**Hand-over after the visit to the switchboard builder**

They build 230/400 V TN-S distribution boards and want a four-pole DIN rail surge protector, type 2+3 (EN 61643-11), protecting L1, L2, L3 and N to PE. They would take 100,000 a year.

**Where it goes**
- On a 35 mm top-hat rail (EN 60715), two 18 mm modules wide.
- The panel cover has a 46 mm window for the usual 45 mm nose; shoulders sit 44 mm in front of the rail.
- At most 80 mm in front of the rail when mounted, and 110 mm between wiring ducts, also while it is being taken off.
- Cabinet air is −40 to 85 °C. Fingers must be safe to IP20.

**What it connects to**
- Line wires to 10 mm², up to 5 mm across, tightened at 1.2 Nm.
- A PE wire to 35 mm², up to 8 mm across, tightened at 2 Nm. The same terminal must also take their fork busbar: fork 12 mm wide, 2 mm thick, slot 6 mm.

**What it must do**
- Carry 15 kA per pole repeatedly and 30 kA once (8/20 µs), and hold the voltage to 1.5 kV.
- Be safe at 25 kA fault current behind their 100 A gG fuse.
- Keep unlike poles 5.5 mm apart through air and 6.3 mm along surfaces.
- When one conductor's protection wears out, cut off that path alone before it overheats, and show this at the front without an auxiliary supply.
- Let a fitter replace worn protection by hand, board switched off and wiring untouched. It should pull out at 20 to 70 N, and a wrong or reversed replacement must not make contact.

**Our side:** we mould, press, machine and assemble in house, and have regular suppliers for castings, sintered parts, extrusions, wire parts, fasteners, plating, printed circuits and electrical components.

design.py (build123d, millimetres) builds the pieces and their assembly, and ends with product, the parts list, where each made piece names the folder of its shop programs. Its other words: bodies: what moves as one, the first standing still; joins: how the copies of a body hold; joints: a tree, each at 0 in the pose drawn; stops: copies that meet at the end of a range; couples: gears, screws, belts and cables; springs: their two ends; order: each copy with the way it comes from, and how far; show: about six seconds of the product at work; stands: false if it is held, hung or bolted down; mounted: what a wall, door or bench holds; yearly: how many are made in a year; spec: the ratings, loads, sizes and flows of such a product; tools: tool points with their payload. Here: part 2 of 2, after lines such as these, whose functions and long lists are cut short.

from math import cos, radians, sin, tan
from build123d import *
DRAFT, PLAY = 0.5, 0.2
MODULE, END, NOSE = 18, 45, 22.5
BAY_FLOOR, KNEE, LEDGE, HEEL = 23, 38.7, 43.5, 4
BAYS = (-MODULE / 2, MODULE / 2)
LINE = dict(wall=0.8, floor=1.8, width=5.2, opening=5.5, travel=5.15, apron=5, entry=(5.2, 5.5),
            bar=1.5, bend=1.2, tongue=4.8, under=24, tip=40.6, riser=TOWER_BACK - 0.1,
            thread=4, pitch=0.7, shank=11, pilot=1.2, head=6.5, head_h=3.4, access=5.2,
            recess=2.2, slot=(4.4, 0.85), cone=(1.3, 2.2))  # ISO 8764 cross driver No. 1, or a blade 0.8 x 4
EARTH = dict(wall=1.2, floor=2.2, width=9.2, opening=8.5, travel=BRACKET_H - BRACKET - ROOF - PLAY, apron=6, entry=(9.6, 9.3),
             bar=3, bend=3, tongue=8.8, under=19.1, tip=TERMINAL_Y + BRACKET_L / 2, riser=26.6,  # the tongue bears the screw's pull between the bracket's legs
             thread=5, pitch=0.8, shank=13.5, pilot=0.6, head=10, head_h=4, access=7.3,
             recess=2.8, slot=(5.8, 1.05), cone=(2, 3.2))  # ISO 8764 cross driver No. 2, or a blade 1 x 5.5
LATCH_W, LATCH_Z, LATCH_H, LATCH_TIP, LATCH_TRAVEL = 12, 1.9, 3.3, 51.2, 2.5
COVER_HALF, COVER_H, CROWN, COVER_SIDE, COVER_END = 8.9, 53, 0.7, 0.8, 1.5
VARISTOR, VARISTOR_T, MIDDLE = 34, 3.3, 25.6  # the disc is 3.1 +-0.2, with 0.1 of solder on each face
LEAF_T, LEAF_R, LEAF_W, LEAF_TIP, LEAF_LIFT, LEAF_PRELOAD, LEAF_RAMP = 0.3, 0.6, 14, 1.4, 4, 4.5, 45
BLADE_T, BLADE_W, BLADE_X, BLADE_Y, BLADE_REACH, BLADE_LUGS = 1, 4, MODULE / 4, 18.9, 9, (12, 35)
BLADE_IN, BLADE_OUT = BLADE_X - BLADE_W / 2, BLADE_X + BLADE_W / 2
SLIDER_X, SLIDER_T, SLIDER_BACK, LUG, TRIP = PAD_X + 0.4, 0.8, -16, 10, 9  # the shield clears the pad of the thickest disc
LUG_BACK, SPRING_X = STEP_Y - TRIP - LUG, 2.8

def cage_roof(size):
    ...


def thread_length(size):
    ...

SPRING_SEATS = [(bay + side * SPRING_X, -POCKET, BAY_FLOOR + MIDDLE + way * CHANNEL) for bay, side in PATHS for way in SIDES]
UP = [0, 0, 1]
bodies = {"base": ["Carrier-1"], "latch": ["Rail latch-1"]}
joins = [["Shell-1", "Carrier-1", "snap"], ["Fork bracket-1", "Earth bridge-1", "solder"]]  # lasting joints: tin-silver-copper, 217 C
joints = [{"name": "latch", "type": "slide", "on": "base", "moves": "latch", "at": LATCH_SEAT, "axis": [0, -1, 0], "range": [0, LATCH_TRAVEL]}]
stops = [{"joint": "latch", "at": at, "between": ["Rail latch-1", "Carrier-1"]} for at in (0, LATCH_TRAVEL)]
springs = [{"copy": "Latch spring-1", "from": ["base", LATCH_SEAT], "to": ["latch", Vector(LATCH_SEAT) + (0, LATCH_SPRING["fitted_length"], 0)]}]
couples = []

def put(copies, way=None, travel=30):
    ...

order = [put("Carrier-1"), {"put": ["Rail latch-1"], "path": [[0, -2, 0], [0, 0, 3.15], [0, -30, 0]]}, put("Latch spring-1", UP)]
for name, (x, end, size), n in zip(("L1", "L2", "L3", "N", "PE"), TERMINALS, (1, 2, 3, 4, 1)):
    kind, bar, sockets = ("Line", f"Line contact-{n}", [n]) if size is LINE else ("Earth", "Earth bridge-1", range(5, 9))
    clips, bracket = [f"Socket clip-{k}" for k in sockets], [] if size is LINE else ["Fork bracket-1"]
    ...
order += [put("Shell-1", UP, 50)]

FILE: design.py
# Cartridges: the slider goes in near its stop, over almost slack springs, and is drawn back; the link is soldered last, with both blades in their slots
for c, bay in enumerate(BAYS, 1):
    cartridge, frame_copy, cover_copy = f"cartridge {c}", f"Frame-{c}", f"Cover-{c}"
    bodies[cartridge], steps = [frame_copy, cover_copy], [put(frame_copy)]
    joins += [[cover_copy, frame_copy, "snap"]]
    joints += [{"name": cartridge, "type": "slide", "on": "base", "moves": cartridge, "at": [bay, 0, BAY_FLOOR], "axis": UP, "range": [0, 40],
                "comes_out": True, "holds_by": [f"Socket clip-{2 * c}", f"Plug contact-{4 * c}"]}]
    stops += [{"joint": cartridge, "at": 0, "between": [cover_copy, "Shell-1"]}]
    for n, side, hand in ((2 * c - 1, -1, "Left"), (2 * c, 1, "Right")):
        back, disc, front, rim, sheet, link, arm = [f"{piece}-{n}" for piece in ("Earth electrode", "Varistor", "Pad electrode", "Rim seal", "Barrier", "Thermal solder", "Disconnect leaf")]
        earth_plug, line_plug, slider = f"Plug contact-{2 * n - 1}", f"Plug contact-{2 * n}", f"{hand} slider-{c}"
        lift, trip, out = f"leaf {n}", f"trip {n}", [side, 0, 0]
        coils = {f"Trip spring-{k + 1}": SPRING_SEATS[k] for k in (2 * n - 2, 2 * n - 1)}
        bodies[cartridge] += [back, disc, front, rim, sheet, link, earth_plug, line_plug, *coils]
        bodies |= {lift: [arm], trip: [slider]}
        joins += [[back, earth_plug, "solder"], [arm, line_plug, "solder"], [back, disc, "solder"], [front, disc, "solder"], [sheet, front, "glue"],
                  [rim, disc, "glue"], [rim, front, "glue"], [sheet, rim, "glue"],
                  [link, front, "solder"], [link, arm, "solder"]]
        # At 138 C the link's joins melt, once and for good; the leaf springs up by bending along its length, here a hinge at its root
        joints += [{"name": lift, "type": "hinge", "on": cartridge, "moves": lift, "flexes": arm, "range": [0, LEAF_LIFT],
                    "at": [bay + side * (BLADE_OUT + LEAF_R + LEAF_T), BLADE_Y, BAY_FLOOR + MIDDLE], "axis": [0, 0, side]}]
        # Until then the leaf's tip is the slider's stop; afterwards the slider runs under the leaf and stays there
        joints += [{"name": trip, "type": "slide", "on": cartridge, "moves": trip, "at": [bay + side * SPRING_X, 0, BAY_FLOOR + MIDDLE],
                    "axis": [0, 1, 0], "range": [0, TRIP], "after": {lift: LEAF_LIFT}}]
        stops += [{"joint": trip, "at": TRIP, "between": [slider, frame_copy]}]
        springs += [{"copy": coil, "from": [cartridge, (x, y, z)], "to": [trip, (x, LUG_BACK, z)]} for coil, (x, y, z) in coils.items()]
        order += [{"group": f"lead {n}", "steps": [put(arm), put(line_plug, [0, 0, -1], 20)]},
                  {"group": f"path {n}", "steps": [put(back), put(earth_plug, out), *[put(copy, out) for copy in (disc, front, rim, sheet)]]}]
        steps += [put(f"@path {n}", out), put(list(coils), out), {"put": [slider], "path": [[0, TRIP - PLAY, 0], [side * 15, 0, 0]]},
                  put(link, out), put(f"@lead {n}", out)]
    order += [{"group": cartridge, "steps": [*steps, put(cover_copy, UP, 60)]}, put(f"@{cartridge}", UP, 40)]

GREY, GREEN = "#d9d9d9 plastic", "#1f9a2e plastic"
MADE = {
    "Shell": ("PA6-GF30 V0", GREY), "Carrier": ("PA6-GF30 V0", GREY), "Cover": ("PA6 V0", GREY),
    "Frame": ("PBT-GF30 V0", "#c0281e plastic"), "Left slider": ("PPS-GF40", GREEN), "Right slider": ("PPS-GF40", GREEN),
    "Rail latch": ("acetal (POM)", "#b4b4b4 plastic"), "Barrier": ("aramid paper", "#e8dfc4 plastic"),
    "Rim seal": ("epoxy", "#2b2b2b plastic"),
    "Latch spring": ("stainless steel 304", "stainless steel"), "Trip spring": ("stainless steel 304", "stainless steel"),
    "Line cage": ("alloy steel 42CrMo4", "zinc steel"), "Earth cage": ("alloy steel 42CrMo4", "zinc steel"),
    "Line screw": ("bolt steel 23MnB4", "zinc steel"), "Earth screw": ("bolt steel 23MnB4", "zinc steel"),
    "Line contact": ("brass C260", "tin"), "Earth bridge": ("brass C260", "tin"), "Plug contact": ("brass C260", "tin"),
    "Socket clip": ("phosphor bronze", "tin"), "Disconnect leaf": ("phosphor bronze", "tin"), "Fork bracket": ("brass C360", "tin"),
    "Earth electrode": ("copper ETP", "tin"), "Pad electrode": ("copper ETP", "tin"),
}
pieces = {name: {"folder": name.lower().replace(" ", "_"), "material": material, "finish": finish} for name, (material, finish) in MADE.items()}
pieces["Disconnect leaf"]["flexible"] = True
pieces["Varistor"] = {"bought": "varistor disc 34 x 34 x 3.3, 275 V, 40 kA, 0.05 W, silvered and solder-coated faces, epoxy rim",
                      "material": "ceramic ZnO varistor", "finish": "#2a4f9e plastic", "grams": 20}
pieces["Thermal solder"] = {"bought": "solder preform Sn42Bi58 5 x 12 x 0.2, melts at 138 C", "material": "tin", "finish": "tin", "grams": 0.1}
for kind, size in (("Line", LINE), ("Earth", EARTH)):
    thread, roof = {"d": size["thread"], "pitch": size["pitch"]}, cage_roof(size)
    pieces[f"{kind} screw"]["threads"] = [{**thread, "male": True, "from": [0, 0, size["pilot"]], "to": [0, 0, thread_length(size)]}]
    pieces[f"{kind} cage"]["threads"] = [{**thread, "male": False, "from": [0, 0, roof[0]], "to": [0, 0, roof[1]]}]

product = {
    "name": "DIN rail surge protector, type 2+3, four poles",
    "yearly": 100000,
    "pieces": pieces,
    "bodies": bodies, "joins": joins, "joints": joints, "stops": stops, "couples": couples, "springs": springs, "order": order,
    "stands": False, "mounted": ["Carrier-1"],
    "show": [{"move": {"latch": LATCH_TRAVEL}, "seconds": 0.5}, {"move": {"latch": 0}, "seconds": 0.3},
             {"move": {"PE screw.turn": 2700}, "seconds": 1.5},
             {"move": {"leaf 1": LEAF_LIFT}, "seconds": 0.3}, {"move": {"trip 1": TRIP}, "seconds": 0.8},
             {"move": {"cartridge 1": 40}, "seconds": 1.6}, {"move": {"cartridge 1": 0}, "seconds": 1.2}],
    "spec": {"size": [2 * MODULE, END + LATCH_TIP, BAY_FLOOR + COVER_H + CROWN], "grams": 284,
             # The insulation bears 4 kV and the varistors clamp at 1.5 kV; 25 kA holds behind a supply fuse of 100 A gG at most
             "volts": 230, "hz": 50, "ka": 25, "bil_kv": 4, "watts_lost": 0.2, "ip": 20, "celsius": [-40, 85],
             "loads": [{"joint": "L1 screw.turn", "newton_metres": 1.2}, {"joint": "PE screw.turn", "newton_metres": 2}],
             "mates": [["Carrier-1", "DIN foot"]],
             "swap": {"pull": UP, "grip": "Cover-1", "live": False, "tools": False}},
}
